**Who and why**
- We rent transport vehicles to factories and warehouses for seasonal peaks.
- Customers want a tape-guided tugger AGV that drives under a castered cart, couples by itself and tows it away. It only runs forwards.
- Units meet unknown floors and careless handling, and are repaired on the customer's site.

**Work**
- Tow a 500 kg cart, whose weight stays on its own casters, at 45 m/min
- Short 1° ramps; dips and humps of 10 mm; bends of 0.8 m radius
- One 8-hour shift per charge: 40% towing, 40% empty, 20% standing
- Recharge within 6 hours
- Indoors, dry, 5 to 40 °C

**Must fit**
- Cart casters: 480 mm free between them
- Cart catch plate: 10 mm thick, underside 315 mm above the floor, with a hole made for a 1 inch (25.4 mm) pin. Nothing hangs lower.
- Magnetic floor tape 30 mm wide, and RFID route tags
- 24 V electrics, like the rest of our fleet

**Limits**
- Length up to 1,600 mm
- Mass up to 150 kg, for our van's tail lift

**Safety and service**
- ISO 3691-4 applies. From full speed with a cart, it stops before touching a person in its path, a foot included.
- One person with hand tools can free a dead unit from its cart and push it aside.
- Drive tyres can be changed and drive wear taken up on site with hand tools.

**Business**
- 200 units a year
- Works cost up to €8,000 a unit
- Product-specific tooling up to €10,000 in all

The designer's answer:

**What the train asks for**

I take the vehicle at 130 kg, so the train is 630 kg. At 2% rolling resistance, a 1° ramp needs 630 × 9.81 × (0.02 + 0.0175) = 232 N. Starting there at 0.1 m/s² adds 63 N, making 295 N. Motors, tyres and springs all have to give that, under a catch plate only 315 mm high. I set the deck at 290 mm, and everything must fit below it.

**Steering under a cart**

The simplest layout is two fixed drive wheels amidships with casters at the corners. It fails on the cart's side pull. In a 0.8 m bend at 20 m/min, the cart can pull sideways with 98 N of rolling drag and 69 N of centripetal force. At a pin 295 mm behind the wheels, that is 49 N m. Wheels 280 mm apart would need ±176 N to hold it, against 107 N rated from each.

So the drive pair swivels under the body, and two fixed rear wheels hold the tail. The wheelbase is 670 mm, so the bend needs asin(670/800) = 57° of swivel; I allow ±90°. The speed difference between the wheels steers, with no steering motor.

Each brushless gearmotor is 150 mm long, and only 230 mm is free between the tyres. Two can't lie end to end, so one lies ahead of the axle and one behind, facing opposite ways. Each drives its wheel by an 06B chain, 13 to 26 teeth. With the 15:1 gearhead, 3,000 rpm becomes 100 rpm, or 47 m/min on 150 mm tyres, and the drivers limit it to 45. Wheel torque is 8 N m rated and 14 N m peak, so the pair pulls 213 N and 373 N. The ramp's 232 N is 9% above rated, so the motors' heating has to be worked out for the longest ramp.

**Keeping both tyres down**

A rigidly mounted drive would lose its grip in a 10 mm dip. Mine slides in a sleeve under a 525 N coil spring. With the unit's own 24 kg, the tyres grip (525 + 235) × 0.6 = 456 N. The spring loses 7.7 N per mm, which leaves about 410 N in a 10 mm dip. Friction in the sliding bush takes more; I estimate 325 N on the way into a dip, to be tested.

The wheels also rock ±2.3° about a lengthwise pivot. That is 11 mm across the track, so a 10 mm hump under one tyre doesn't lift the other.

A hollow kingpin carries the swivel. Its 24 mm bore passes a 15 mm motor plug beside a 7 mm lead. A stop at ±90° keeps the cables from winding up.

To push a dead unit, the wheels must leave the floor. A cam with 17.5 mm throw takes up the 15 mm of droop and lifts 20 mm more. The force reaches 914 N, so the torque stays below 914 × 0.0175 = 16 N m, against 20 N m rated. The worm gear holds the load without a brake. The gearmotor is too tall to stand on its support plate, so it sinks through a window there and ends 5 mm under the lid.

**Finding the hole**

A pin driven up by a motor would jam against a misplaced plate. Here two springs raise it with about 54 N against 18 N of weight, and a cam presses it down. A blocked pin simply waits, and a switch reports only a fully raised one. The stroke is 55 mm: flush with the deck when down, 345 mm above the floor when up, which is 20 mm past the catch plate. With 45 mm, a 10 mm hump under the cart together with a 10 mm dip under the vehicle would use up the pin's whole 20 mm of reach into and past the plate, and the cart could come loose. Pressing it down takes 134 × 0.0275 = 3.7 N m of the motor's 5. The pin's cam is 72 mm across and the lift's 62 mm, as the lift has no room for the larger one.

**Energy within 150 kg**

Towing draws about 194 W, running empty 86 W and standing 42 W. The shift takes 194 × 3.2 + 86 × 3.2 + 42 × 1.6 = 963 Wh. Lead blocks used to half their charge would have to give 80 Ah at 24 V, which at this current means a rating of 90 to 100 Ah. At some 30 kg each, they would bring the vehicle to about 177 kg. Two 12.8 V, 50 Ah LiFePO4 blocks hold 1,280 Wh and weigh 13 kg. They ride in a rear drawer on full-extension runners, and a blind-mate plug parts as it opens.

**Plates, not tools**

A pressed or cast body would spend the tooling budget on its first die. The frame is laser-cut S235 instead, 3 to 9.5 mm thick, located by tabs and slots, MIG welded and powder coated. This asks for bends of constant radius and threads tapped in the flat. The nose floor folds apron, ledge, floor and first bulkhead from one sheet. Hubs, kingpin, quill, sleeve and cams are turned; the small pivot and pin blocks are milled. Motors, drive wheels, casters, bearings, runners and controls are bought. The steering board is our own, and links tape sensor, tag reader, drivers and PLC.

Two looms run along the side walls through grommets. The stop circuit has its own safety relay, which cuts the brake coils, so that the brakes close, and also both driver enables and two contactors in series.

The frame is welded and coated first, then gets its casters, sleeve and lift. The drive unit is built on the bench and raised into the sleeve from below; the pin unit is lowered in from above. Electrics, front, bumper, panel and batteries follow, and the covers close last. A cover with four screws on each side opens the drive wheels and the chain adjusters.

**What holds, and what doesn't**

- **500 kg on a 1° ramp:** pull met by calculation, 295 N against 373 N peak; the motors' heating is open. Grip while drooping, 325 N, is to be tested.
- **45 m/min:** met by calculation on the straight, with 124 N of drag against 213 N rated, where a route tag grants it.
- **0.8 m bends:** met only at 20 m/min. The rocking pivot gives no roll support, so the inner support wheels lift at a side pull of about (149 × 125 + 368 × 167) / 320 = 250 N. The cart gives 167 N at 20 m/min but 450 N at full speed, so 20 m/min is the rule in the PLC, and a route tag grants full speed only for a set length of straight. If tags slowed the train instead, one missed tag could tip the vehicle.
- **10 mm dips and humps:** met for the drive wheels, with 15 mm down and 20 mm up. At peak pull on a hump the front casters can lift, so the nose needs ballast or the drivers a lower peak; how they climb it is to be tested.
- **Between casters:** met on the straight, 428 mm over the cover screws. In bends the vehicle turns under the cart, so whether 26 mm at each side is enough depends on where the casters stand, which we must ask the buyer, and is to be tested.
- **Catch plate:** met on a level floor, 25 mm above the deck; a hump under the vehicle with a dip under the cart leaves 5 mm. A 10 mm hump under the cart together with a 10 mm dip under the vehicle takes 20 mm of the pin's 30 mm of reach. The 10 mm left just fill the plate's thickness, and the last 3 mm of them are tapered; the hold there is to be tested, and the carts checked for 20 mm of free room above the plate.
- **Coupling by itself:** not shown. The pin is 25.4 mm thick and its tip 20.4 mm wide, so it enters a close-fitting hole only within about 2.5 mm sideways. The hole's true size and how truly carts are parked have to be measured; they may need guides on the floor.
- **Length:** met, 1,420 mm of the 1,600 allowed, from bumper screw to latch spindle.
- **Mass:** met at an estimated 130 kg against 150, to be weighed.
- **Tape, tags and 24 V:** 24 V is met. The tape sensor rides 28 mm above the floor and the tag reader 35 mm; their data sheets must show that they read from there.
- **Shift:** met by calculation with new batteries, at 75% of the charge. Worn to 80% of their capacity, they would be at 94%, so the real draw has to be measured.
- **Recharge:** met, 38 Ah at 10 A in about 4 hours.
- **5 to 40 °C:** the batteries take charge above 0 °C; the warm end is to be tested.
- **Stopping for people:** missed for a foot. The obstacle sensor slows the train to 6 m/min from 2 m and stops it at 0.7 m. From full speed down a ramp with poor grip it needs 177 J / (325 + 124 − 108) N = 0.52 m, plus 0.10 m of delay, and the bumper stands 0.10 m ahead of the sensor. A person seen at 2 m should be safe, but one who steps in at 0.7 m could be touched; this and the brakes are to be tested. Something lying below the sensor's window is met at full speed. The bumper protects only at 6 m/min, where the train stops in about 25 mm and the band's ends have 33 mm to give. As it stands, the design doesn't satisfy ISO 3691-4, and routes would have to be kept clear. Before release it needs a safety laser scanner that sees a foot, with a stop field longer than 177 / (325 − 108) + 0.10 + 0.10 = 1.02 m, which leaves out the rolling drag because good casters have little, by a margin from the brake tests; its place, and its price within the €8,000, are still open.
- **Dead unit:** met, as long as no cart caster stands in front of the key holes, 179 mm ahead of the pin and 79 mm behind it; the carts must be checked for this. A hex key through the side plate winds the pin down and the drive up, and 130 kg then rolls at about 26 N.
- **Tyres and wear on site:** to be tested. The lift must stop part-way for a wheel change, because a fully raised tyre reaches 170 mm and the opening 160 mm.
- **Cost and tooling:** not costed. Laser-cut plates and bought running gear serve both aims, but quotes for 200 units a year must show whether €8,000 and €10,000 are kept.

One margin is missing and one is thin. At peak pull, 373 N at 320 mm height takes 119 N off the front casters, which carry about 150 N. With the drive wheels on a 10 mm hump, the spring takes off another 77 × 670 / 1,002 = 51 N, 20 N too much in all, so the nose can rise until the spring relaxes. It needs over 2 kg of ballast above the front casters, or the drivers a lower peak. The pin springs' hooks reach an estimated 950 MPa at the bottom of the 55 mm stroke, so they need a life test.

The model doesn't have the safety laser scanner yet.

design.py (build123d, millimetres) builds the pieces and their assembly, and ends with product, the parts list, where each made piece names the folder of its shop programs. Its other words: bodies: what moves as one, the first standing still; joins: how the copies of a body hold; joints: a tree, each at 0 in the pose drawn; stops: copies that meet at the end of a range; couples: gears, screws, belts and cables; followers: pushed along until they touch; rolls: how it runs on the floor; springs: their two ends; cables: drawn only; order: each copy with the way it comes from, and how far; show: about six seconds of the product at work; along: threaded on before the wire is fixed; carries: the load of its use; yearly: how many are made in a year; spec: the ratings, loads, sizes and flows of such a product; drives: what moves each axis; tools: tool points with their payload. Part 1 of 5:

FILE: design.py
"""One-way tunnel tow AGV: a tape-guided tugger for carts of 500 kg. It runs toward -Y; left and right are as seen from the front."""
import math

from build123d import *


# ---------------------------------------------------------------- stock
T_BAND, T_SKIN, T_WALL, T_FRAME, T_PLATE, T_MOTOR, T_PAD = 0.76, 1.9, 3.04, 4.76, 6.35, 7.94, 9.53
R_SKIN, R_WALL, R_FRAME = 2, 3.2, 5  # inside radii of bends
CLEAR = {3: 3.4, 4: 4.5, 5: 5.5, 6: 6.6, 8: 9}  # clearance holes, ISO 273
PITCH = {3: 0.5, 4: 0.7, 5: 0.8, 6: 1, 8: 1.25, 10: 1.5, 12: 1.75}
CLINCH = {3: (4.2, 6.3, 1.5), 4: (5.4, 7.9, 2)}  # self-clinching nuts: shank, body, height
SUNK = 2.24  # head of an ISO 10642 screw, in diameters
GAP = 1  # seam round lids
EDGE_BREAK, BAND_BREAK = 0.3, 0.2  # cut edges that a hand meets: blanks too large for the tumbler are brushed in the flat
TAB, TAB_PLAY = 20, 0.15  # the plates of a weldment find their places by tabs and slots
SHAFT_PLAY = 0.04  # in bores that take stock shafting
SEAT_PLAY, SEAT_GRIP = 0.01, 0.02  # bearings: shafts g6, housings N7

# ---------------------------------------------------------------- body
HALF, DECK, KNEE, NOSE, LEDGE_Y = 210, 290, 435, 245, -40
INNER = HALF - T_FRAME
REAR, SKIRT = 1270, 35  # length and floor clearance
CASTER_H, CASTER_D, CASTER_TRAIL = 108, 80, 28
FLOOR_Z = CASTER_H + T_PAD  # underside of the nose floor
LEDGE = FLOOR_Z + T_FRAME
SWIVEL_Y, PIN_Y, REAR_AXLE_Y = 510, 805, 1180
WALL_Y, PIN_WALL_Y, BAY_WALL_Y = 305, 705, 914  # front faces of the three bulkheads
ARCH_L, ARCH_Z, ARCH_R, ARCH_LAP, ARCH_SCREW_Z = 260, 160, 50, 22, (55, 172)  # covered service opening at the drive wheels
LID_Z = DECK - T_WALL
RAIL_W, RAIL_X = 26, 188  # rails under lids and panel, and their line of screws
SHORT_RAIL, SHORT_HOLES, LONG_RAIL, LONG_HOLES = 275, (120, 255), 380, (22, 192, 362)
PANEL_RAIL_Y, LID_RAIL_Y, REAR_RAIL_Y = 300, 465, 880
HATCH_L, HATCH_SCREW_Y = 130, 45  # plate round the tow pin
LOOM_X, LOOM_HOLE, LOOM_Z, LOOM_REAR_Z = 178, 34, 214, 236  # looms along both walls
SMALL_HOLE, FLOOR_HOLE_Y = 14, 140
CASTER_X, CASTER_Y, CASTER_HOLES, CASTER_PLATE = 125, 150, (60, 80), (80, 100)
REAR_X, REAR_H, REAR_D, REAR_HOLES, REAR_PLATE = 167, 128, 100, (48, 78), (68, 98)
FLOOR_TABS, BRIDGE_TABS, PAD_TABS, SHORT_TABS, LONG_TABS = (50, 240), (470, 675), (-20, 20), (40, 200), (100, 290)  # along the vehicle
WALL_TABS, POST_TABS, BAY_TAB_Z = (70, 240), (165, 207), 115  # heights
HAND_HOLE, HAND_HEXAGON = 8, 5  # a T-handle key, 200 long, reaches each worm through the left side plate

# ---------------------------------------------------------------- front
FRONT_TOP, FRONT_SCREW_X, FRONT_SCREW_Z, POST_W = 261, 197, (140, 232), 20
BROW_Z, BROW_TOP, BROW_HALF, BROW_Y = 243, 279, 54, -50
EYE_W, EYE_Z0, EYE_Z1, EYE_Y0, EYE_Y1 = 84, 197, 240, -45, -9  # obstacle sensor
EYE_SCREW_Y, EYE_SCREW_Z, EYE_FOOT_X, EYE_CABLE_Z = (-31, -17), 204, 26, 216
HORN_X, HORN_Z, HORN_SIDE, HORN_T, HORN_HOLES = -85, 171, 80, 8, 66
TOWER_Y, TOWER_Z, TOWER_D, TOWER_X, TOWER_TIER = -36, 156, 48, 36, 46.5
TOWER_SCREW_X, TOWER_SCREW_Z, TOWER_STEM_X = (49, 60), 185, 100
TOWER_SHAFT = 3 * TOWER_TIER + 10  # M5, from the cap through the tiers into the base
BAND_Z, BAND_H, BAND_TIP, BAND_R, BAND_ANGLE, BAND_EYE_ANGLE = 77, 60, -139, 300, 36, 33.5
BAND_END, BAND_SCREW_Y = 26, (-8, 14)  # tails inside the side plates
BAND_FLAT = 1  # between two rolled arcs
CORD_X, APRON_HALF = (-121, 0, 121), 193
SWITCH_L, SWITCH_T, SWITCH_H, SWITCH_HOLES, SWITCH_HOLE_Z, SWITCH_TIP = 49, 17.5, 24, 25.4, -18, 4  # basic switch
SWITCH_SPACER, SWITCH_PRESS = 12, 1.5
CORD_Z = FLOOR_Z - SWITCH_SPACER - SWITCH_T / 2
PLUNGER_TRAVEL, PLUNGER_SPRING, BUSH_D, BUSH_L, BUSH_FLANGE = 4, 25, 10, 10, 2  # the spring sits on the bush's flange
BAR_Y, BAR_HALF, BAR_Z, BAR_TABS = 2, 150, 80, (-60, 60)  # carries the plungers, each in line with its fairlead in the apron
PLUNGER_Y = BAR_Y + T_FRAME + BUSH_FLANGE + PLUNGER_SPRING  # face of its collar
PLUNGER_L = PLUNGER_SPRING + BUSH_L + PLUNGER_TRAVEL
PLUNGER = [(3, -PLUNGER_L - 5.5), (4, -PLUNGER_L - 5), (4, -PLUNGER_L), (5.3, -PLUNGER_L), (5.94, -PLUNGER_L + 0.32), (5.94, 1 - PLUNGER_SPRING),
           (8, 1 - PLUNGER_SPRING), (8, 0), (12, 0), (12, 2.5), (11, 3)]
PLUNGER_RELIEF = (3, -PLUNGER_L - 1.6, 1.6)
BUMPER_SWITCH_Y = PLUNGER_Y + 3 + PLUNGER_TRAVEL - SWITCH_PRESS + SWITCH_TIP

# ---------------------------------------------------------------- control panel
PANEL = 243
PANEL_Z = PANEL - T_SKIN
RISER_X, RISER_Z = 192, 261
BUTTON_X, BUTTON_Y, BUTTON_HOLE, LEGEND_T = 140, (230, 165, 100), 22.3, 0.8  # IEC 60947-5-1 holes
SCREEN_Y, SCREEN, SCREEN_CUT, SCREEN_HOLES, SCREEN_EAR = 183, (204, 146), (180, 134), (217, 66), 1.5
HANDLE_Y, HANDLE_L, HANDLE_H = 45, 96, 32
BADGE_X, BADGE_Y = 105, 390
ANTENNA, ANTENNA_STUD = (-105, 42), 13  # a low puck behind the brow, outside the steel
RELEASE_Y = 36  # key switch for the brakes, behind the brow on the right

# ---------------------------------------------------------------- drive unit
WHEEL_D, WHEEL_W, TRACK, TREAD = 150, 50, 280, 8
AXLE_Z, AXLE_D = WHEEL_D / 2, 25.4
CHAIN_P, ROLLER_D, TOOTH_W, SMALL_TEETH, LARGE_TEETH, CHAIN_LINKS = 9.525, 6.35, 5.3, 13, 26, 38  # ISO 606 06B
MOTOR_Y, MOTOR_SIDE, MOTOR_HOLES, MOTOR_PILOT, MOTOR_SHAFT, CHAIN_SET, WASHER_T = 85.85, 80, 66, 34, 15, 2.5, 1.6
CHEEK_X, CHEEK_HALF, CHEEK_Z, TOP_Z, TOP_HALF, CHAIN_X = 80, 135, 33, 116.5, 93, 102
TOP, CHEEK_TABS = TOP_Z + T_PLATE, (-50, 50)
MOTOR_X, MOTOR_PLATE, SHAFT_SLOT = CHEEK_X - T_MOTOR, (84, 82), 18  # each motor is screwed to a plate that slides on the inside of its cheek
SHAFT_END, SHAFT_KEY_Z, SPROCKET_Z = 36, 17, CHAIN_X - MOTOR_X  # from the motor's face
CLAMP_OFF, KEY_WAY = 12, 10  # the plate's two clamp screws stand clear of chain and wheel, and a hex key reaches them through the guard
JACK_SEAT, JACK_UP, JACK_OUT, JACK_L, LUG = 32, 19, T_MOTOR + T_PLATE / 2, 25, 20  # a screw in the plate's lug pushes on the cheek's end
LEAD_X, LEAD_Z, LEAD_OUT, LEAD_D = 58, 96, 36, 7  # each motor's fixed lead leaves its brake end, toward the axle
BLOCK_L, BLOCK_H, BLOCK_T, BLOCK_HOLES = 60, 42, 12, 42
HUB_X, HUB_PCD, HUB_FLANGE_D, HUB_FLANGE_T = 97, 52, 86, 8
WHEEL_RIM, WHEEL_WEB, WHEEL_BORE, WHEEL_PCD = WHEEL_D - 2 * TREAD, (-5, 3), 60, 73  # flange wheel: its web lies about the middle of the tread
HUB_FACE, HUB_SEAT, HUB_L = CHAIN_X + TOOTH_W / 2 - HUB_X, TRACK / 2 + WHEEL_WEB[0] - HUB_X, 61
BEARING_X, WHEEL_BEARING = 124, (20, 47, 14)  # two 6204 in each hub
CLIP_X, AXLE_SEAT, HUB_BORE = BEARING_X + 2 * WHEEL_BEARING[2], WHEEL_BEARING[0] - SEAT_PLAY, WHEEL_BEARING[1] - SEAT_GRIP
HUB_OUT = [(39, 0), (39.96, 0.5), (39.96, HUB_FACE), (63, HUB_FACE), (64, HUB_FACE + 0.5), (64, HUB_SEAT - HUB_FLANGE_T), (HUB_FLANGE_D, HUB_SEAT - HUB_FLANGE_T),
           (HUB_FLANGE_D, HUB_SEAT), (WHEEL_BORE - SHAFT_PLAY, HUB_SEAT), (WHEEL_BORE - SHAFT_PLAY, HUB_L - 1), (WHEEL_BORE - 2, HUB_L)]
HUB_IN = [(48, HUB_L), (HUB_BORE, HUB_L - 0.5), (HUB_BORE, BEARING_X - HUB_X), (41, BEARING_X - HUB_X), (41, BEARING_X - HUB_X - 1), (30, BEARING_X - HUB_X - 1), (30, 0)]
HUB_GROOVE = (49.5, CLIP_X - HUB_X, 2)  # DIN 472: diameter, start, width
AXLE_END = [(19, CLIP_X + 5), (AXLE_SEAT, CLIP_X + 4.5), (AXLE_SEAT, BEARING_X), (24.4, BEARING_X), (AXLE_D, BEARING_X - 0.5)]
AXLE_GROOVE = (19, CLIP_X, 1.3)  # DIN 471
GUARD_X, GUARD_Z, GUARD_Y, GUARD_SCREW_X, GUARD_SCREW_Y, GUARD_EDGE = 110.5, 28, (-130, 70), 72, (-105, -72), 7
TAPE_Y, TAPE_Z, TAPE_SIZE, TAPE_SCREW_X, TAPE_SCREW_Z, TAPE_FOOT_Y, TAPE_SINK = -143, 28, (160, 17, 50), 45, 53, -118, 2.5

# ---------------------------------------------------------------- rocking pivot: the bogie tips about Y, so that both wheels bear alike
ROCK, ROCK_Z, ROCK_GAP, ROCK_STOP_D = 2.3, 102, 1.5, 74  # 11 mm across the track, until the drive plate meets the kingpin's foot
KING_Z = TOP + ROCK_GAP
ROCKER, ROCKER_R, ROCKER_SLOT, ROCKER_HOLES, ROCKER_WINDOW = (58, 56, 33), 6, (32, 21), (42, 44), (64, 59)  # the slot passes the cables
ROCK_PIN, ROCK_PIN_SEAT, ROCK_BUSH = (12, 24), 11.98, (14, 20, 1)  # ISO 2338 m6; the bush's body, flange and flange thickness
TRUNNION_L, TRUNNION_T, TRUNNION_LOW, TRUNNION_HOLES = 96, 12, 13, 80
TRUNNION_Y = ROCKER[1] / 2 + ROCK_BUSH[2] + 0.15

# ---------------------------------------------------------------- swivel, suspension and lift
DROP, LIFT, STEER = 15, 20, 90
SWIVEL_BEARING, QUILL_D, QUILL_PCD = (30, 47, 9), 65, 56  # two 6906
SEAT_Z, SEAT_D, SEAT_HOLE = 137, 100, 42
QUILL_Z, QUILL_L = SEAT_Z + T_FRAME, 101
QUILL_TOP, KING_SEAT, QUILL_BORE = QUILL_Z + QUILL_L, SWIVEL_BEARING[0] - SEAT_PLAY, SWIVEL_BEARING[1] - SEAT_GRIP
SPACER_D, SPACER_BORE, SPACER_L = 35, 30.3, QUILL_L - 2 * SWIVEL_BEARING[2]
QUILL_OUT = [(QUILL_D - 1.05, 0), (QUILL_D - 0.05, 0.5), (QUILL_D - 0.05, QUILL_L - 1), (QUILL_D - 2.05, QUILL_L)]
QUILL_IN = [(48, QUILL_L), (QUILL_BORE, QUILL_L - 0.5), (QUILL_BORE, QUILL_L - SWIVEL_BEARING[2]), (41, QUILL_L - SWIVEL_BEARING[2])]
MODULE, RING_TEETH, PINION_TEETH, BACKLASH, RING_T, PINION_T, PINION_Z = 1, 78, 48, 0.1, 8, 4, 127.3
PINION_BORE, PINION_FLAT = 5.91, 2  # pushed onto the sensor's 6 mm D-shaft, up to the end of its flat
POT_Y = MODULE * (RING_TEETH + PINION_TEETH) / 2
KING_L, KING_BORE, KING_PILOT, KING_FOOT = QUILL_TOP + 4.5 - KING_Z, 24, 30, 2  # the bore passes a motor's plug beside the other leads
KING_OUT = [(KING_PILOT - 1, -5), (KING_PILOT - SHAFT_PLAY, -4.5), (KING_PILOT - SHAFT_PLAY, 0), (ROCK_STOP_D, 0), (ROCK_STOP_D, KING_FOOT), (MODULE * (RING_TEETH + 2), KING_FOOT),
            (MODULE * (RING_TEETH + 2), RING_T), (SPACER_D, RING_T), (SPACER_D, QUILL_Z - KING_Z), (KING_SEAT, QUILL_Z - KING_Z), (KING_SEAT, KING_L - 0.5), (29, KING_L)]
KING_IN = [(KING_BORE + 2, KING_L), (KING_BORE, KING_L - 1), (KING_BORE, -4), (KING_BORE + 2, -5)]
KING_GROOVE = (28.6, QUILL_TOP - KING_Z, 1.6)  # DIN 471
BUFFER_D, BUFFER_H = 15, 19  # takes 830 N when both motors drive it against the spring seat
SLEEVE_T, SLEEVE_TOP, SLEEVE_L, SLEEVE_D, SLEEVE_BORE, SLEEVE_PCD, BRIDGE_HOLE = 6, 16, 62, 79, 70, 110, 98
BRIDGE = QUILL_TOP - DROP - SLEEVE_TOP  # top of the bridge
BRIDGE_Z, BRIDGE_Y = BRIDGE - T_PLATE, 440
SLEEVE_END = SLEEVE_TOP - SLEEVE_L
SLEEVE_OUT = [(SLEEVE_D - 1, SLEEVE_END), (SLEEVE_D, SLEEVE_END + 0.5), (SLEEVE_D, 0), (125, 0), (125, SLEEVE_T - 0.5), (124, SLEEVE_T), (SLEEVE_D, SLEEVE_T),
              (SLEEVE_D, SLEEVE_TOP - 0.5), (SLEEVE_D - 1, SLEEVE_TOP)]
SLEEVE_IN = [(SLEEVE_BORE + 1, SLEEVE_TOP), (SLEEVE_BORE, SLEEVE_TOP - 0.5), (SLEEVE_BORE, SLEEVE_END + 0.5), (SLEEVE_BORE + 1, SLEEVE_END)]
DRIVE_SPRING = dict(wire=6.35, outer=95, active_coils=3, free_length=138, fitted_length=BRIDGE - QUILL_Z, ends="closed")  # 525 N: the casters stay down at peak pull
POST, POST_D, POST_L = (-62, -44), 12, 60
RISE = BRIDGE + POST_L - QUILL_TOP - T_PLATE
WORM_Z, WORM_HALF, WORM_FACE, WORM_PILOT, WORM_CENTRES = 35, 35, (40, 36), 30, 30  # face-mounted worm boxes of 30 mm centres, the worm under the wheel
LIFT_UNIT, PIN_UNIT = (56, 52, 115), (48, 45, 95)  # depth of the box; diameter and length of the motor with its first stage
WORM_SOCKET, WORM_SOCKET_X = (20, 12, 16), 75  # on top of each motor
CAM_D, CAM_T, CAM_OFF, CAM_BORE, LIFT_THROW, PIN_THROW, STRIKER_H = (62, 72), 11, 8, 16, 17.5, 27.5, 2.75  # diameters of the lift's and the pin's cam
CAM_HUB_D, CAM_HUB_L, KEY_W, KEY_L = 26, 5.5, 5, 16  # the hub stops on the shaft's shoulder; DIN 6885 key, 62 MPa at the lift's 16 N m
CAM_OUT = [[(CAM_HUB_D - 1, -CAM_HUB_L), (CAM_HUB_D, 0.5 - CAM_HUB_L), (CAM_HUB_D, 0), (d - 1, 0), (d, 0.5), (d, CAM_T - 0.5), (d - 1, CAM_T)] for d in CAM_D]
CAM_IN = [(CAM_BORE, CAM_T), (CAM_BORE, 0.5 - CAM_HUB_L), (CAM_BORE + 1, -CAM_HUB_L)]
FOLLOWER_D, FOLLOWER_W, FOLLOWER_OFF = 19, 11, 4
CAM_SWITCH_X = [d / 2 + STRIKER_H - SWITCH_PRESS + SWITCH_TIP for d in CAM_D]
LIFT_FACE_Y, YOKE_Y, YOKE_T, YOKE_GAP, YOKE_HALF, YOKE_BAR = SWIVEL_Y + 88, 52, 12, 29, 45, 9
YOKE_CLEAR = BRIDGE + WORM_Z + LIFT_THROW + FOLLOWER_D / 2 - LIFT - QUILL_TOP - T_PLATE
YOKE_SCREW_X = (YOKE_GAP + YOKE_HALF) / 2
STAND_HALF, STAND_TOP, STAND_GAP, STAND_FOOT, STAND_SCREW_X, STAND_SCREW_Y = 84, 28, 24, 48, 72, (23, 39)  # the switch plate's feet reach forward under the roller's load
LIFT_WINDOW = (-WORM_HALF - 5, WORM_HALF + LIFT_UNIT[2] + 4, LIFT_FACE_Y - 3, LIFT_FACE_Y + LIFT_UNIT[0] + 3)  # worm and motor sink through the bridge, 12 over the raised wheels
DRIVER_X, DRIVER_Y, DRIVER, DRIVER_HOLES = 125, 520, (72, 118, 32), (50, 108)
SOCKET_HALF, SOCKET_Y, SOCKET_Z, PLUG_D, PLUG_L = 8, -9, 56, 15, 24  # M12 socket on each driver, and the motor's plug
POT_HOLE = (-110, SWIVEL_Y + 92)
LOOM_CLIP_Y, LOOM_CLIP_BORE, LOOM_CLIP_RISE, LOOM_CLIP_ARM = BRIDGE_Y + 9, 26, 15.5, 21  # loom clips

# ---------------------------------------------------------------- tow pin
STROKE, OVERRUN, PIN_D, PIN_L = 2 * PIN_THROW, 1.5, 25.4, 205
PIN_Z = DECK + STROKE - PIN_L
SLIDE_T, SLIDE_HALF, SLIDE_FRONT, SLIDE_WING, SLIDE_TAIL, SLIDE_BACK = 22, 86, -18, 4, 46, 30.5
SPIGOT_D, PIN_TAP, PIN_WASHER = 20, 20, (24, 8.4, 2)  # a screw draws the pin's shoulder onto the block
PIN_OUT = [(SPIGOT_D - 2, 0.5), (SPIGOT_D - SHAFT_PLAY, 1.5), (SPIGOT_D - SHAFT_PLAY, SLIDE_T), (PIN_D - 1, SLIDE_T), (PIN_D, SLIDE_T + 0.5), (PIN_D, PIN_L - 3), (PIN_D - 5, PIN_L)]
GUIDE_D, GUIDE_L, GUIDE_FLANGE, GUIDE_PCD = 39.7, 114, 64, 51.6  # flanged plain bearing of twin length for a 1 inch shaft: 1 MPa at peak pull
WIPER_D, WIPER_T, PIN_HOLE = 35, 5, 30  # the wiper lies in the bearing's flange, and the pin plate shuts it in
ROD_X, ROD_Y, ROD_D, ROD_L, ROD_HOLE = 48, -6, 10, 80, 11.5  # loose: the linear bearing alone guides the pin
PIN_FACE_Y, BRACKET_HALF, BRACKET_FRONT = PIN_Y + 55, 89, -38
PIN_CAM_Z = PIN_Z + SLIDE_T + FOLLOWER_D / 2 - PIN_THROW
BRACKET_TOP, BRACKET_FLOOR = DECK - 2 * T_PLATE, PIN_Z + SLIDE_T + OVERRUN - ROD_L
ANCHOR_X, ANCHOR_Y, ANCHOR_Z, ANCHOR_D = 79, 17, (259, 247, 235), 5
PIN_WIRE = 2
SPRING_Z, HOOK = PIN_Z + SLIDE_T / 2, (ANCHOR_D + PIN_WIRE) / 2  # lower post, and the hook's wire beyond the middle of a post
# wound tight; the pair pulls 54 N at the top, on 18 N of weight, and 134 N at the bottom, where the hooks bear 950 MPa
PIN_SPRING = dict(wire=PIN_WIRE, outer=22, active_coils=28, free_length=96, initial_tension=13, fitted_length=ANCHOR_Z[0] - SPRING_Z + 2 * HOOK, ends="hooks")
RAISED_X, RAISED_SPACER = -42, 21  # the block's striker presses this switch only when the pin is right up
RAISED_Y = PIN_FACE_Y - T_FRAME - RAISED_SPACER - SWITCH_T / 2
STRIKER_SPACER, STRIKER_HEAD, STRIKER_TAP = 10, 2.2, 10  # the switch stands above the roller's circle, so the cam may be wound either way
BUMPER_SPRING = dict(wire=0.8, outer=10, active_coils=12, free_length=52, fitted_length=PLUNGER_SPRING, ends="closed")  # 10 N on a switch of 3

# ---------------------------------------------------------------- battery bay
BAY_HALF, BAY_TOP, BAY_OPEN = 122.5, 150, 274
BATTERY, BATTERY_POST, POST_SIDE, POST_H = (197, 165, 170), (75, 55), 16, 14
TRAY_Z, TRAY_LIP, TRAY_END_TOP, STRAP_TOP, BATTERY_PLAY = 44, 121, 268, 238, 2
TRAY_HALF, TRAY_Y = BATTERY[0] / 2 + BATTERY_PLAY, REAR - 2 * BATTERY[1] - 2 * BATTERY_PLAY
RUNNER_T, RUNNER_H, RUNNER_L, RUNNER_Z, DRAW = 19, 53, 350, 100, 340  # full-extension runners with brackets
RUNNER_Y, RUNNER_TOP, RUNNER_HOLES, BRACKET_HOLES = REAR - 1 - RUNNER_L / 2, RUNNER_H / 2 + 6, (-150, 0, 150), (-140, 0, 140)
BATTERY_Z = TRAY_Z + T_SKIN
BATTERY_TOP = BATTERY_Z + BATTERY[2]
STRAP_Z, STRAP_HALF, FOAM_T, LINER_T, LINER_L, LINER_Z = BATTERY_TOP + 4, 15, 6, 3, 140, 80  # all foam is squeezed by a third
BATTERY_Y = [(TRAY_Y + REAR + k * BATTERY[1]) / 2 for k in (-1, 1)]
DOOR_HALF, DOOR_TOP, STRAP_SCREW_Z = 142, 284, 230
LATCH_X, LATCH_Z, LATCH_HOLES, LATCH_REACH, LATCH_T = 85, 246, 32, 36, 6.2  # its tongue turns up behind the rear frame
PULL, PULL_Z = (90, 26), 256
PLUG_X, PLUG_Z, PLUG_BODY, PLUG_HOLES, PLUG_FLANGE, SOCKET_DEPTH = -65, 250, (40, 22), 52, (9, 6), 6  # parts and mates as the tray moves
PLUG_NOSE, PLUG_PLAY, PLUG_LEAD_IN, SOCKET_LEAD_IN = (36, 18), 0.4, 2.5, 2  # together they gather 4.9 each way
FLOAT, FLOAT_HOLES, FLOAT_EAR = 2, 48, 4.5  # the socket floats 2 each way on two shoulder screws
FLOAT_SHOULDER, FLOAT_WASHER = (5, 6), (15, 5.3, 1.2)
TERMINAL_T, TERMINAL_D, TERMINAL_L, BARREL_D, BOOT_WALL = 1.5, 12, 24, 7.5, 3  # ring terminals of the two main leads
BOOT_ROOM = POST_H + TERMINAL_T + 6 + 1  # over post, terminal and the head of an M6 screw
FUSE_X, FUSE_Z = 170, 170
CHARGE_HOLE, CHARGE_DEPTH, CHARGE_FLANGE = 24, 22, 2  # D-size panel socket, in line with the fuses
CHARGE_SWITCH, CHARGE_SWITCH_UP = (12, 6, 12), 6.5  # two normally closed contacts on its back, which the plug pushes open

# ---------------------------------------------------------------- controls
TRAY_SPACER, MOUNT_HALF, MOUNT_Y, MOUNT_SCREW_X, MOUNT_SCREW_Y = 8, 175, (12, 292), 165, (22, 282)
MOUNT_Z = LEDGE + TRAY_SPACER
DIN_Y, DIN_L, DIN_H, DIN_SCREW_X = 72, 340, 7.5, (-150, -10, 150)  # IEC 60715 rail, 35 x 7.5
DIN_Z = MOUNT_Z + T_SKIN
MODULES = {"Radio": (-137, 30, 70, 45), "PLC": (-72, 100, 90, 68), "Safety relay": (0.5, 45, 90, 68), "Contactor": (45.5, 45, 90, 68),
           "Second contactor": (90.5, 45, 90, 68), "Terminals": (135.5, 45, 60, 42)}  # place on the rail, width, length, height
END_CLAMP, END_CLAMP_X = (8, 50, 30), (-156, 162)
CONVERTER_AT, CONVERTER, CONVERTER_EAR, CONVERTER_HOLES = (-128, 228), (60, 84, 30), (14, 2), 100  # screwed to the plate beside the board
BOARD, BOARD_Y, BOARD_T, STANDOFF = (180, 100), 222, 1.6, 10
BOARD_HOLES = [(x, y) for x in (-85, 25, 85) for y in (-45, 45)]
BOARD_Z = MOUNT_Z + STANDOFF
PORTS = {"tape sensor": (-68, 41), "left driver": (-52, 41), "swivel angle": (-37, 41), "lift switches": (-23, 41), "pin switches": (-9, 41),
         "right driver": (7, 41), "lift motor": (42, 41), "pin motor": (66, 41), "plc": (-62, -41), "sounder": (-46, -41), "tower": (-31, -41),
         "obstacle sensor": (-14, -41), "tag reader": (3, -41), "supply": (62, -40)}  # sockets on the steering board: no two with unlike pins take the same plug
READER_Y, READER, READER_HOLES, READER_FOOT_Y, READER_SINK = 205, (80, 80, 36), 60, 274, 6.5

X, Y, Z = Vector(1, 0, 0), Vector(0, 1, 0), Vector(0, 0, 1)
LOW = (Align.CENTER, Align.CENTER, Align.MIN)
CUT = Mode.SUBTRACT
BOTH = (-1, 1)


# ================================================================ features
def grid(w, h, x=0, y=0):
    return [(x + i * w / 2, y + j * h / 2) for i in BOTH for j in BOTH]


def ring(pcd, count, start=0, x=0, y=0):
    turns = [math.radians(start + 360 * k / count) for k in range(count)]
    return [(x + pcd / 2 * math.cos(a), y + pcd / 2 * math.sin(a)) for a in turns]


def block(x0, x1, y0, y1, z0, z1, mode=Mode.ADD):
    with Locations(((x0 + x1) / 2, (y0 + y1) / 2, (z0 + z1) / 2)):
        Box(abs(x1 - x0), abs(y1 - y0), abs(z1 - z0), mode=mode)


def rods(starts, way, d, length, mode=Mode.ADD):
    with Locations(*[Plane(p, z_dir=way) for p in starts]):
        Cylinder(d / 2, length, align=LOW, mode=mode)


def drill(starts, way, d, depth):
    rods(starts, way, d, depth, CUT)


def tap(starts, way, d, depth):
    """Blind threads, drilled three pitches deeper."""
    drill(starts, way, d, depth)
    drill(starts, way, round(d - PITCH[d], 1), depth + 3 * PITCH[d])


def circles(centres, d):
    """Holes in the open sketch."""
    with Locations(*centres):
        Circle(d / 2, mode=CUT)


def sink(centres, z, d):
    """Holes for ISO 10642 screws in a top face."""
    with Locations(*[(x, y, z) for x, y in centres]):
        CounterSinkHole(CLEAR[d] / 2, SUNK * d / 2, depth=T_PAD, counter_sink_angle=90)


def outline(corners, plane=Plane.XY):
    """A polygon; a third number rounds that corner."""
    with BuildSketch(plane) as sketch:
        with BuildLine():
            Polyline(*[c[:2] for c in corners], close=True)
        make_face()
        for corner in corners:
            if len(corner) > 2:
                fillet(sketch.vertices().sort_by_distance((*corner[:2], 0))[0], corner[2])
    return sketch.sketch


def mirrored(corners):
    """The whole outline from its right half."""
    return corners + [(-c[0], *c[1:]) for c in corners[::-1]]


def half_section(profile):
    """(diameter, z) corners, ready to revolve about Z."""
    return outline([(d / 2, z) for d, z in profile], Plane.XZ)


def solid_section(profile):
    return half_section([(0, profile[0][1]), *profile, (0, profile[-1][1])])


def bent_section(plane, corners, t, r):
    """Bent sheet seen along its bends; the metal lies to the left of the corners."""
    points = [Vector(c) for c in corners]
    ways = [(b - a).normalized() for a, b in zip(points, points[1:])]
    lefts = [Z.cross(w) for w in ways]
    near, far = [corners[0]], [tuple(points[0] + lefts[0] * t)[:2]]
    for p, m, n in zip(points[1:], lefts, lefts[1:]):
        q, turns_left = p + (m + n) * (t / (1 + m.dot(n))), m.cross(n).Z > 0
        near.append((p.X, p.Y, r + t * turns_left))
        far.append((q.X, q.Y, r + t * (not turns_left)))
    return outline([*near, corners[-1], tuple(points[-1] + lefts[-1] * t)[:2], *far[::-1]], plane)


def groove(d, z, width, inside=False):
    with BuildSketch(Plane.XY.offset(z)) as sketch:
        Circle(d / 2 if inside else d)
        if not inside:
            Circle(d / 2, mode=CUT)
    extrude(sketch.sketch, width, mode=CUT)


def polar(r, a):
    return r * math.cos(a), r * math.sin(a)


def gear_outline(teeth):
    """Involute teeth, 20 degrees, the first on +X."""
    r, pressure, step = MODULE * teeth / 2, math.radians(20), 2 * math.pi / teeth
    radii = (r - 1.25 * MODULE, r, r + MODULE)
    rolls = [math.acos(r * math.cos(pressure) / q) for q in radii]
    half = [step / 4 - BACKLASH / 2 / r + math.tan(pressure) - pressure - math.tan(a) + a for a in rolls]
    with BuildSketch() as sketch:
        with BuildLine():
            for k in range(teeth):
                up, down = ([polar(q, k * step + s * h) for q, h in zip(radii, half)] for s in BOTH)
                ThreePointArc(*up)
                Line(up[2], down[2])
                ThreePointArc(*down[::-1])
                Line(down[0], polar(radii[0], (k + 1) * step - half[0]))
        make_face()
    return sketch.sketch


def pitch_radius(teeth):
    return CHAIN_P / 2 / math.sin(math.pi / teeth)


def sprocket_outline(teeth):
    """06B teeth, a gap on +X."""
    r = pitch_radius(teeth)
    with BuildSketch() as sketch:
        Circle(r + 2.7)
        with PolarLocations(r, teeth):
            Circle(ROLLER_D / 2 + 0.15, mode=CUT)
            Polygon((-1.2, -3.1), (3.5, -4.9), (3.5, 4.9), (-1.2, 3.1), align=None, mode=CUT)
    return sketch.sketch


def flat(corners, t, holes=(), tabs=()):
    """A flat plate on z = 0 with sets of (centres, diameter), and tabs for a side plate."""
    with BuildPart() as part:
        extrude(outline(corners), t, dir=Z)
        wall_tabs(tabs, t)
        for centres, d in holes:
            drill(centres, Z, d, t)
    return part.part


def break_edges(part, t, size):
    """Breaks the cut edges of a sheet piece on both faces, all but its round holes. Size 0 leaves them as the laser does."""
    across = lambda edge: abs(edge.length - t) < 0.001
    if size:
        chamfer([e for face in part.faces() if any(map(across, face.edges())) for e in face.edges() if not e.is_closed and not across(e)], size)


def wall_tabs(roots, t, z=0):
    """Tabs through a side plate: toward +X from a root on that side, else toward -X."""
    for x, y in roots:
        block(x, x + (T_FRAME if x > 0 else -T_FRAME), y - TAB / 2, y + TAB / 2, z, z + t)


def slots(starts, way, t, depth, z=0):
    """Slots along X or Y for the tabs of a plate t thick; a start is the middle of the slot's lower long edge."""
    for x, y in starts:
        x0, x1, y0, y1 = (x - TAB / 2, x + TAB / 2, y, y + t) if way == X else (x, x + t, y - TAB / 2, y + TAB / 2)
        block(x0 - TAB_PLAY, x1 + TAB_PLAY, y0 - TAB_PLAY, y1 + TAB_PLAY, z, z + depth, CUT)


def rectangle(x0, x1, y0, y1, r=0):
    return [(x, y, r) if r else (x, y) for x, y in ((x0, y0), (x1, y0), (x1, y1), (x0, y1))]


# ================================================================ patterns that two pieces share
FRONT_SCREWS = [(s * FRONT_SCREW_X, z) for s in BOTH for z in FRONT_SCREW_Z]
PANEL_SCREWS = [(s * RAIL_X, PANEL_RAIL_Y - y) for s in BOTH for y in SHORT_HOLES]
FRONT_LID_SCREWS = [(s * RAIL_X, LID_RAIL_Y + y) for s in BOTH for y in SHORT_HOLES]
REAR_LID_SCREWS = [(s * RAIL_X, REAR_RAIL_Y + y) for s in BOTH for y in LONG_HOLES]
HATCH_SCREWS = grid(2 * RAIL_X, 2 * HATCH_SCREW_Y)
GUIDE_SCREWS = ring(GUIDE_PCD, 4, 45)
QUILL_SCREWS = ring(QUILL_PCD, 4, 45)
SLEEVE_SCREWS = ring(SLEEVE_PCD, 6)
HUB_SCREWS = ring(HUB_PCD, 4, 45)
WHEEL_SCREWS = ring(WHEEL_PCD, 6)
KING_SCREWS = grid(*ROCKER_HOLES)
TRUNNION_SCREWS = grid(TRUNNION_HOLES, 2 * TRUNNION_Y + TRUNNION_T)
ARCH_SCREWS = [(SWIVEL_Y + s * (ARCH_L + ARCH_LAP) / 2, z) for s in BOTH for z in ARCH_SCREW_Z]
HAND_HOLES = [(LIFT_FACE_Y + LIFT_UNIT[0] / 2, BRIDGE + WORM_Z - WORM_CENTRES), (PIN_FACE_Y + PIN_UNIT[0] / 2, PIN_CAM_Z - WORM_CENTRES)]
WALL_ROOTS, BAY_SLOTS = [(s * INNER, z) for s in BOTH for z in WALL_TABS], [(BAY_HALF, BAY_TAB_Z), (-BAY_HALF - T_WALL, BAY_TAB_Z)]
RAISED_Z = PIN_Z + SLIDE_T + STRIKER_SPACER + STRIKER_HEAD + SWITCH_TIP - SWITCH_PRESS
RAISED_SCREWS = [(RAISED_X + s * SWITCH_HOLES / 2, RAISED_Z - SWITCH_HOLE_Z) for s in BOTH]
MOTOR_SCREWS = grid(MOTOR_HOLES, MOTOR_HOLES)
CLAMP_SCREWS = [(-CLAMP_OFF, s * MOTOR_HOLES / 2) for s in BOTH]
WORM_SCREWS = grid(*WORM_FACE)
WORM_FOOT_SCREWS = [(s * STAND_SCREW_X, LIFT_FACE_Y - y) for s in BOTH for y in STAND_SCREW_Y]
CAM_SWITCH_SCREWS = [grid(2 * (x - SWITCH_HOLE_Z), SWITCH_HOLES) for x in CAM_SWITCH_X]
BUMPER_SWITCH_SCREWS = [(x + s * SWITCH_HOLES / 2, BUMPER_SWITCH_Y - SWITCH_HOLE_Z) for x in CORD_X for s in BOTH]
DRIVER_SCREWS = [p for s in BOTH for p in grid(*DRIVER_HOLES, s * DRIVER_X, DRIVER_Y)]
CLIP_SCREWS = [(s * (LOOM_X - LOOM_CLIP_ARM), LOOM_CLIP_Y) for s in BOTH]
GUARD_SCREWS = [(GUARD_SCREW_X, y) for y in GUARD_SCREW_Y]
TAPE_FOOT_SCREWS = [(s * TAPE_SCREW_X, TAPE_FOOT_Y) for s in BOTH]
YOKE_SCREWS = [(s * YOKE_SCREW_X, YOKE_Y + YOKE_T / 2) for s in BOTH]
MOUNT_SCREWS = [(s * MOUNT_SCREW_X, y) for s in BOTH for y in MOUNT_SCREW_Y]
BOARD_SCREWS = [(x, BOARD_Y + y) for x, y in BOARD_HOLES]
CONVERTER_SCREWS = [(CONVERTER_AT[0], CONVERTER_AT[1] + s * CONVERTER_HOLES / 2) for s in BOTH]
READER_FOOT_SCREWS = [(s * READER_HOLES / 2, READER_FOOT_Y) for s in BOTH]
READER_SCREWS = [(s * READER_HOLES / 2, READER_Y) for s in BOTH]
HORN_SCREWS = grid(HORN_HOLES, HORN_HOLES, HORN_X, HORN_Z)
EYE_FOOT_SCREWS = [(s * EYE_FOOT_X, EYE_CABLE_Z) for s in BOTH]
TOWER_SCREWS = [(x, TOWER_SCREW_Z) for x in TOWER_SCREW_X]
TRAY_SCREWS = [(s * (BAY_HALF - RUNNER_T / 2), RUNNER_Y + y) for s in BOTH for y in BRACKET_HOLES]
LATCH_SCREWS = [(LATCH_X + s * LATCH_HOLES / 2, LATCH_Z) for s in BOTH]
PLUG_SCREWS = [(PLUG_X + s * PLUG_HOLES / 2, PLUG_Z) for s in BOTH]
FLOAT_SCREWS = [(PLUG_X, PLUG_Z + s * FLOAT_HOLES / 2) for s in BOTH]
LINK_POSTS = [(BATTERY_POST[0], y - s * BATTERY_POST[1]) for s, y in zip(BOTH, BATTERY_Y)]
FUSE_SCREWS = [(FUSE_X + s * 18, FUSE_Z) for s in BOTH]
CHARGE_SCREWS = [(FUSE_X + s * 9.5, FUSE_Z + s * 12) for s in BOTH]
BUTTONS = [(s * BUTTON_X, y) for s in BOTH for y in BUTTON_Y] + [(BUTTON_X, RELEASE_Y)]
SCREEN_SCREWS = grid(*SCREEN_HOLES, 0, SCREEN_Y)
HANDLE_SCREWS = [(s * HANDLE_L / 2, HANDLE_Y) for s in BOTH]
BADGE_SCREWS = [(s * BADGE_X, BADGE_Y) for s in BOTH]
BAND_EYES = [(BAND_R * math.sin(a), BAND_TIP + BAND_R * (1 - math.cos(a)), Vector(math.sin(a), -math.cos(a)))
             for a in (math.radians(k * BAND_EYE_ANGLE) for k in (-1, 0, 1))]
CORDS = [(Vector(x, y, BAND_Z) - out * 18, Vector(cord, LEDGE_Y + 0.5, CORD_Z), Vector(cord, PLUNGER_Y - PLUNGER_L - 17, CORD_Z))
         for (x, y, out), cord in zip(BAND_EYES, CORD_X)]  # band's eye, fairlead, plunger's eye
BAND_SIN, BAND_COS = math.sin(math.radians(BAND_ANGLE)), math.cos(math.radians(BAND_ANGLE))
BAND_CORNER_R = (INNER - BAND_R * BAND_SIN - BAND_FLAT * BAND_COS) / (1 - BAND_SIN)
BAND_TAIL_Y = BAND_TIP + BAND_R - (BAND_R - BAND_CORNER_R) * BAND_COS + BAND_FLAT * BAND_SIN
BROW_END = (HALF - 1, -2 * T_SKIN)
BROW_SLANT = math.atan2(BROW_END[1] - BROW_Y, BROW_END[0] - BROW_HALF)


# ================================================================ frame: one MIG weldment
def make_side_plate(edge=EDGE_BREAK):
    """Drawn flat: x is the vehicle's length, y its height."""
    a, b = SWIVEL_Y - ARCH_L / 2, SWIVEL_Y + ARCH_L / 2
    with BuildPart() as part:
        extrude(outline([(LEDGE_Y, SKIRT, 5), (a, SKIRT, 10), (a, ARCH_Z, ARCH_R), (b, ARCH_Z, ARCH_R), (b, SKIRT, 10), (REAR, SKIRT, 5), (REAR, DECK, 2),
                         (KNEE, DECK), (0, NOSE), (0, LEDGE), (LEDGE_Y, LEDGE, R_FRAME + T_FRAME)]), T_FRAME, dir=Z)
        break_edges(part, T_FRAME, edge)
        for centres, d in (([(y, BAND_Z) for y in BAND_SCREW_Y], CLEAR[5]), (ARCH_SCREWS, 4), (HAND_HOLES, HAND_HOLE)):
            drill(centres, Z, d, T_FRAME)
        for ys, z, t in ((FLOOR_TABS, FLOOR_Z, T_FRAME), ([CASTER_Y], CASTER_H, T_PAD), (BRIDGE_TABS, BRIDGE_Z, T_PLATE),
                         ([REAR_AXLE_Y + y for y in PAD_TABS], REAR_H, T_PAD), ([PIN_Y + y for y in PAD_TABS], DECK - T_PLATE - T_PAD, T_PAD),
                         ([PANEL_RAIL_Y - y for y in SHORT_TABS], PANEL_Z - T_FRAME, T_FRAME),
                         ([LID_RAIL_Y + y for y in SHORT_TABS] + [REAR_RAIL_Y + y for y in LONG_TABS], LID_Z - T_FRAME, T_FRAME)):
            slots([(y, z) for y in ys], X, t, T_FRAME)
        for y, zs, t in ((0, POST_TABS, T_PLATE), (PIN_WALL_Y, WALL_TABS, T_WALL), (BAY_WALL_Y, WALL_TABS, T_WALL), (REAR - T_PLATE, WALL_TABS, T_PLATE)):
            slots([(y, z) for z in zs], Y, t, T_FRAME)
    return part.part


def make_arch_cover(edge=EDGE_BREAK):  # keeps feet and fingers from the drive wheels
    w = ARCH_L / 2 + ARCH_LAP
    with BuildPart() as part:
        add(flat(rectangle(SWIVEL_Y - w, SWIVEL_Y + w, SKIRT, ARCH_Z + ARCH_LAP, 6), T_SKIN, [(ARCH_SCREWS, CLEAR[4])]))
        break_edges(part, T_SKIN, edge)
    return part.part


def make_nose_floor(edge=EDGE_BREAK):
    """Apron, ledge, floor of the control bay and first bulkhead in one."""
    with BuildPart() as part:
        extrude(bent_section(Plane.YZ, [(LEDGE_Y + T_FRAME, SKIRT), (LEDGE_Y + T_FRAME, FLOOR_Z), (WALL_Y + T_FRAME, FLOOR_Z), (WALL_Y + T_FRAME, PANEL_Z - GAP)],
                             T_FRAME, R_FRAME), INNER, both=True)
        for s in BOTH:  # the band passes here
            block(s * APRON_HALF, s * INNER, LEDGE_Y, LEDGE_Y + T_FRAME, SKIRT, BAND_Z + BAND_H / 2 + 1, CUT)
        break_edges(part, T_FRAME, edge)
        drill([(x, LEDGE_Y, CORD_Z) for x in CORD_X], Y, BUSH_D, T_FRAME)
        drill([(s * LOOM_X, WALL_Y, LOOM_Z) for s in BOTH], Y, LOOM_HOLE, T_FRAME)
        for centres, d in ((BUMPER_SWITCH_SCREWS + READER_FOOT_SCREWS + MOUNT_SCREWS, 4), ([(0, FLOOR_HOLE_Y)], LOOM_HOLE)):
            drill([(x, y, FLOOR_Z) for x, y in centres], Z, d, T_FRAME)
        wall_tabs([(s * INNER, y) for s in BOTH for y in FLOOR_TABS], T_FRAME, FLOOR_Z)
        slots([(x, BAR_Y) for x in BAR_TABS], X, T_FRAME, T_FRAME, FLOOR_Z)
    return part.part


def make_plunger_bar():
    with BuildPart() as part:
        extrude(outline([(-BAR_HALF, BAR_Z, 5), (BAR_HALF, BAR_Z, 5), (BAR_HALF, FLOOR_Z), (-BAR_HALF, FLOOR_Z)]), T_FRAME, dir=Z)
        for x in BAR_TABS:
            block(x - TAB / 2, x + TAB / 2, FLOOR_Z, LEDGE, 0, T_FRAME)
        drill([(x, CORD_Z) for x in CORD_X], Z, BUSH_D, T_FRAME)
    return part.part


def make_caster_pad():  # an arm reaches to the side plate
    w, h = (size / 2 + 6 for size in CASTER_PLATE)
    wall = INNER - CASTER_X
    corners = [(-w, -h, 6), (w, -h, 6), (w, -TAB, 5), (wall, -TAB), (wall, TAB), (w, TAB, 5), (w, h, 6), (-w, h, 6)]
    return flat(corners, T_PAD, [(grid(*CASTER_HOLES), 8)], [(wall, 0)])

def make_bridge():  # carries the swivel, the lift and the drivers
    with BuildPart() as part:
        with BuildSketch():
            Polygon(*rectangle(-INNER, INNER, BRIDGE_Y, PIN_WALL_Y), align=None)
            circles([(0, SWIVEL_Y)], BRIDGE_HOLE)
            circles([(x, SWIVEL_Y + y) for x, y in SLEEVE_SCREWS], 5)
            circles([(POST[0], SWIVEL_Y + POST[1])], 10)
            circles(WORM_FOOT_SCREWS, 6)
            add(outline(rectangle(*LIFT_WINDOW, 8)), mode=CUT)
            circles(DRIVER_SCREWS + CLIP_SCREWS, 4)
            circles([POT_HOLE], SMALL_HOLE)
        extrude(amount=T_PLATE)
        wall_tabs([(s * INNER, y) for s in BOTH for y in BRIDGE_TABS], T_PLATE)
    return part.part


def bulkhead():
    """Outline of a cross wall, with its corners cut away under the rails."""
    low = DECK - T_PLATE - T_PAD - 6
    return mirrored([(INNER, SKIRT), (INNER, low), (INNER - RAIL_W - 6, low, 3), (INNER - RAIL_W - 6, LID_Z - GAP)])


def make_pin_bulkhead(edge=EDGE_BREAK):
    with BuildPart() as part:
        add(flat(bulkhead(), T_WALL, tabs=WALL_ROOTS))
        drill([(s * LOOM_X, LOOM_REAR_Z) for s in BOTH], Z, LOOM_HOLE, T_WALL)
        extrude(outline(rectangle(-130, 130, 70, 170, 25)), T_WALL, dir=Z, mode=CUT)
        break_edges(part, T_WALL, edge)
    return part.part


def plug_window(room=0):
    w, h = (size / 2 + 0.3 + room for size in PLUG_BODY)
    return outline(rectangle(PLUG_X - w, PLUG_X + w, PLUG_Z - h, PLUG_Z + h, 2))


def make_bay_bulkhead(edge=EDGE_BREAK):
    with BuildPart() as part:
        add(flat(bulkhead(), T_WALL, [([(LOOM_X, LOOM_REAR_Z)], LOOM_HOLE), (FUSE_SCREWS, 3), (FLOAT_SCREWS, 4)], WALL_ROOTS))
        extrude(plug_window(FLOAT), T_WALL, dir=Z, mode=CUT)
        break_edges(part, T_WALL, edge)
        slots(BAY_SLOTS, Y, T_WALL, T_WALL)
    return part.part


def make_battery_bay(edge=EDGE_BREAK):
    length = REAR - BAY_WALL_Y - T_WALL - T_PLATE
    with BuildPart() as part:
        w = BAY_HALF + T_WALL
        extrude(bent_section(Plane.XZ, [(-w, BAY_TOP), (-w, SKIRT), (w, SKIRT), (w, BAY_TOP)], T_WALL, R_WALL), length, dir=Y)
        for x, z in BAY_SLOTS:
            block(x, x + T_WALL, -T_WALL, length + T_PLATE, z - TAB / 2, z + TAB / 2)
        break_edges(part, T_WALL, edge)
        drill([(-w, RUNNER_Y + y - BAY_WALL_Y - T_WALL, RUNNER_Z) for y in RUNNER_HOLES], X, 5, 2 * w)
    return part.part


def make_wheel_shelf():
    return flat(rectangle(BAY_HALF + T_WALL - REAR_X, INNER - REAR_X, -58, 58), T_PAD, [(grid(*REAR_HOLES), 8)], [(INNER - REAR_X, y) for y in PAD_TABS])


def make_rear_frame(edge=EDGE_BREAK):
    with BuildPart() as part:
        add(flat(mirrored([(BAY_HALF, BAY_OPEN, 6), (BAY_HALF, SKIRT), (INNER, SKIRT), (INNER, LID_Z - GAP)]), T_PLATE,
                 [(CHARGE_SCREWS, 3), ([(FUSE_X, FUSE_Z)], CHARGE_HOLE)], WALL_ROOTS))
        break_edges(part, T_PLATE, edge)
        slots(BAY_SLOTS, Y, T_WALL, T_PLATE)
    return part.part


def make_front_post():
    return flat(rectangle(0, POST_W, LEDGE, PANEL_Z - GAP), T_PLATE, [([(INNER - FRONT_SCREW_X, z) for z in FRONT_SCREW_Z], 5)], [(0, z) for z in POST_TABS])


def make_short_rail():
    return flat(rectangle(0, RAIL_W, 0, SHORT_RAIL), T_FRAME, [([(INNER - RAIL_X, y) for y in SHORT_HOLES], 4)], [(0, y) for y in SHORT_TABS])


def make_long_rail():
    return flat(rectangle(0, RAIL_W, 0, LONG_RAIL), T_FRAME, [([(INNER - RAIL_X, y) for y in LONG_HOLES], 4)], [(0, y) for y in LONG_TABS])


def make_hatch_ledge():
    return flat(rectangle(0, RAIL_W + 2, 5 - HATCH_L / 2, HATCH_L / 2 - 5), T_PAD, [([(INNER - RAIL_X, s * HATCH_SCREW_Y) for s in BOTH], 6)],
                [(0, y) for y in PAD_TABS])


# ================================================================ covers and front
def make_front_plate(edge=EDGE_BREAK):
    with BuildPart() as part:
        with BuildSketch():
            Polygon(*rectangle(-HALF, HALF, LEDGE + GAP, FRONT_TOP), align=None)
            fillet(vertices(), 2)
            circles(FRONT_SCREWS, CLEAR[5])
            circles(HORN_SCREWS, CLEAR[4])
            circles(EYE_FOOT_SCREWS, CLINCH[4][0])
            circles(TOWER_SCREWS, CLINCH[3][0])
            circles([(0, EYE_CABLE_Z), (HORN_X, HORN_Z), (TOWER_STEM_X, TOWER_Z)], SMALL_HOLE)  # cable ways
            circles([(0, (BROW_Z + FRONT_TOP) / 2)], 4)  # vents the brow
        extrude(amount=T_SKIN)
        break_edges(part, T_SKIN, edge)
    return part.part


def make_brow(edge=EDGE_BREAK):
    """The three-faced guard over the sensor: high in the middle, low at its ends."""
    high, low = BROW_TOP - BROW_Z, FRONT_TOP - BROW_Z
    slope = math.hypot(BROW_END[0] - BROW_HALF, BROW_END[1] - BROW_Y)
    with BuildPart() as part:
        extrude(bent_section(Plane.XY, [(-BROW_END[0], BROW_END[1]), (-BROW_HALF, BROW_Y), (BROW_HALF, BROW_Y), BROW_END], T_SKIN, R_SKIN), high, dir=Z)
        for s in BOTH:
            along = Vector(s * math.cos(BROW_SLANT), math.sin(BROW_SLANT))
            face = Plane((s * BROW_HALF, BROW_Y, 0), x_dir=along, z_dir=along.cross(Z))
            extrude(outline([(1, high), (slope, low), (slope + 5, low), (slope + 5, high + 5), (1, high + 5)], face), 2 * T_SKIN, both=True, mode=CUT)
        fillet([e for e in part.edges().group_by(Axis.Z)[-1] if abs(e.length - T_SKIN) < 0.001], 5)  # where the crest begins to fall
        break_edges(part, T_SKIN, edge)
    return part.part


def make_brow_plate():
    """Closes the brow above and below."""
    knee, end = BROW_HALF - T_SKIN * math.tan(BROW_SLANT / 2), HALF - 16
    return flat(mirrored([(knee, BROW_Y + T_SKIN, 3), (end, BROW_Y + T_SKIN + (end - knee) * math.tan(BROW_SLANT)), (end, -T_SKIN)]), T_SKIN)


def make_sensor_bracket():
    with BuildPart() as part:
        w = EYE_W / 2 + T_SKIN
        extrude(bent_section(Plane.XY.offset(EYE_Z0), [(w, -38), (w, -T_SKIN), (-w, -T_SKIN), (-w, -38)], T_SKIN, R_SKIN), 36, dir=Z)
        drill([(-w, y, EYE_SCREW_Z) for y in EYE_SCREW_Y], X, CLEAR[4], 2 * w)
        drill([(x, 0, z) for x, z in EYE_FOOT_SCREWS], -Y, CLEAR[4], 2 * T_SKIN)
        drill([(0, 0, EYE_CABLE_Z)], -Y, SMALL_HOLE + 8, 2 * T_SKIN)
    return part.part


def make_control_panel(edge=EDGE_BREAK):
    with BuildPart() as part:
        back = KNEE + T_WALL + T_SKIN
        extrude(bent_section(Plane.YZ, [(GAP, 0), (back, 0), (back, 36)], T_SKIN, R_SKIN), INNER - GAP, both=True)
        with BuildSketch():
            with Locations((0, SCREEN_Y)):
                RectangleRounded(*SCREEN_CUT, 2)
        extrude(amount=T_SKIN, mode=CUT)
        break_edges(part, T_SKIN, edge)
        drill(BUTTONS, Z, BUTTON_HOLE, T_SKIN)
        drill(PANEL_SCREWS + HANDLE_SCREWS, Z, CLEAR[4], T_SKIN)
        drill(SCREEN_SCREWS + BADGE_SCREWS, Z, CLINCH[3][0], T_SKIN)
        drill([ANTENNA], Z, 12.5, T_SKIN)
        drill([(s * RISER_X, back, RISER_Z - PANEL_Z) for s in BOTH], -Y, CLINCH[4][0], T_SKIN)
    return part.part


def make_front_lid(edge=EDGE_BREAK):
    """The deck over the drive unit, folded down to the control panel."""
    with BuildPart() as part:
        extrude(bent_section(Plane.YZ, [(KNEE + T_WALL, PANEL + R_SKIN + GAP - LID_Z), (KNEE + T_WALL, 0), (PIN_Y - HATCH_L / 2, 0)], T_WALL, R_WALL), INNER - GAP, both=True)
        break_edges(part, T_WALL, edge)
        sink(FRONT_LID_SCREWS, T_WALL, 4)
        drill([(s * RISER_X, KNEE, RISER_Z - LID_Z) for s in BOTH], Y, CLEAR[4], T_WALL)
    return part.part


def make_rear_lid(edge=EDGE_BREAK):
    with BuildPart() as part:
        extrude(outline(rectangle(GAP - INNER, INNER - GAP, PIN_Y + HATCH_L / 2, REAR, 2)), T_WALL, dir=Z)
        sink(REAR_LID_SCREWS, T_WALL, 4)
        with BuildSketch():  # the batteries breathe here
            with Locations((0, REAR - 70)):
                with GridLocations(16, 0, 9, 1):
                    SlotOverall(50, 5, rotation=90)
        extrude(amount=T_WALL, mode=CUT)
        break_edges(part, T_WALL, edge)
    return part.part
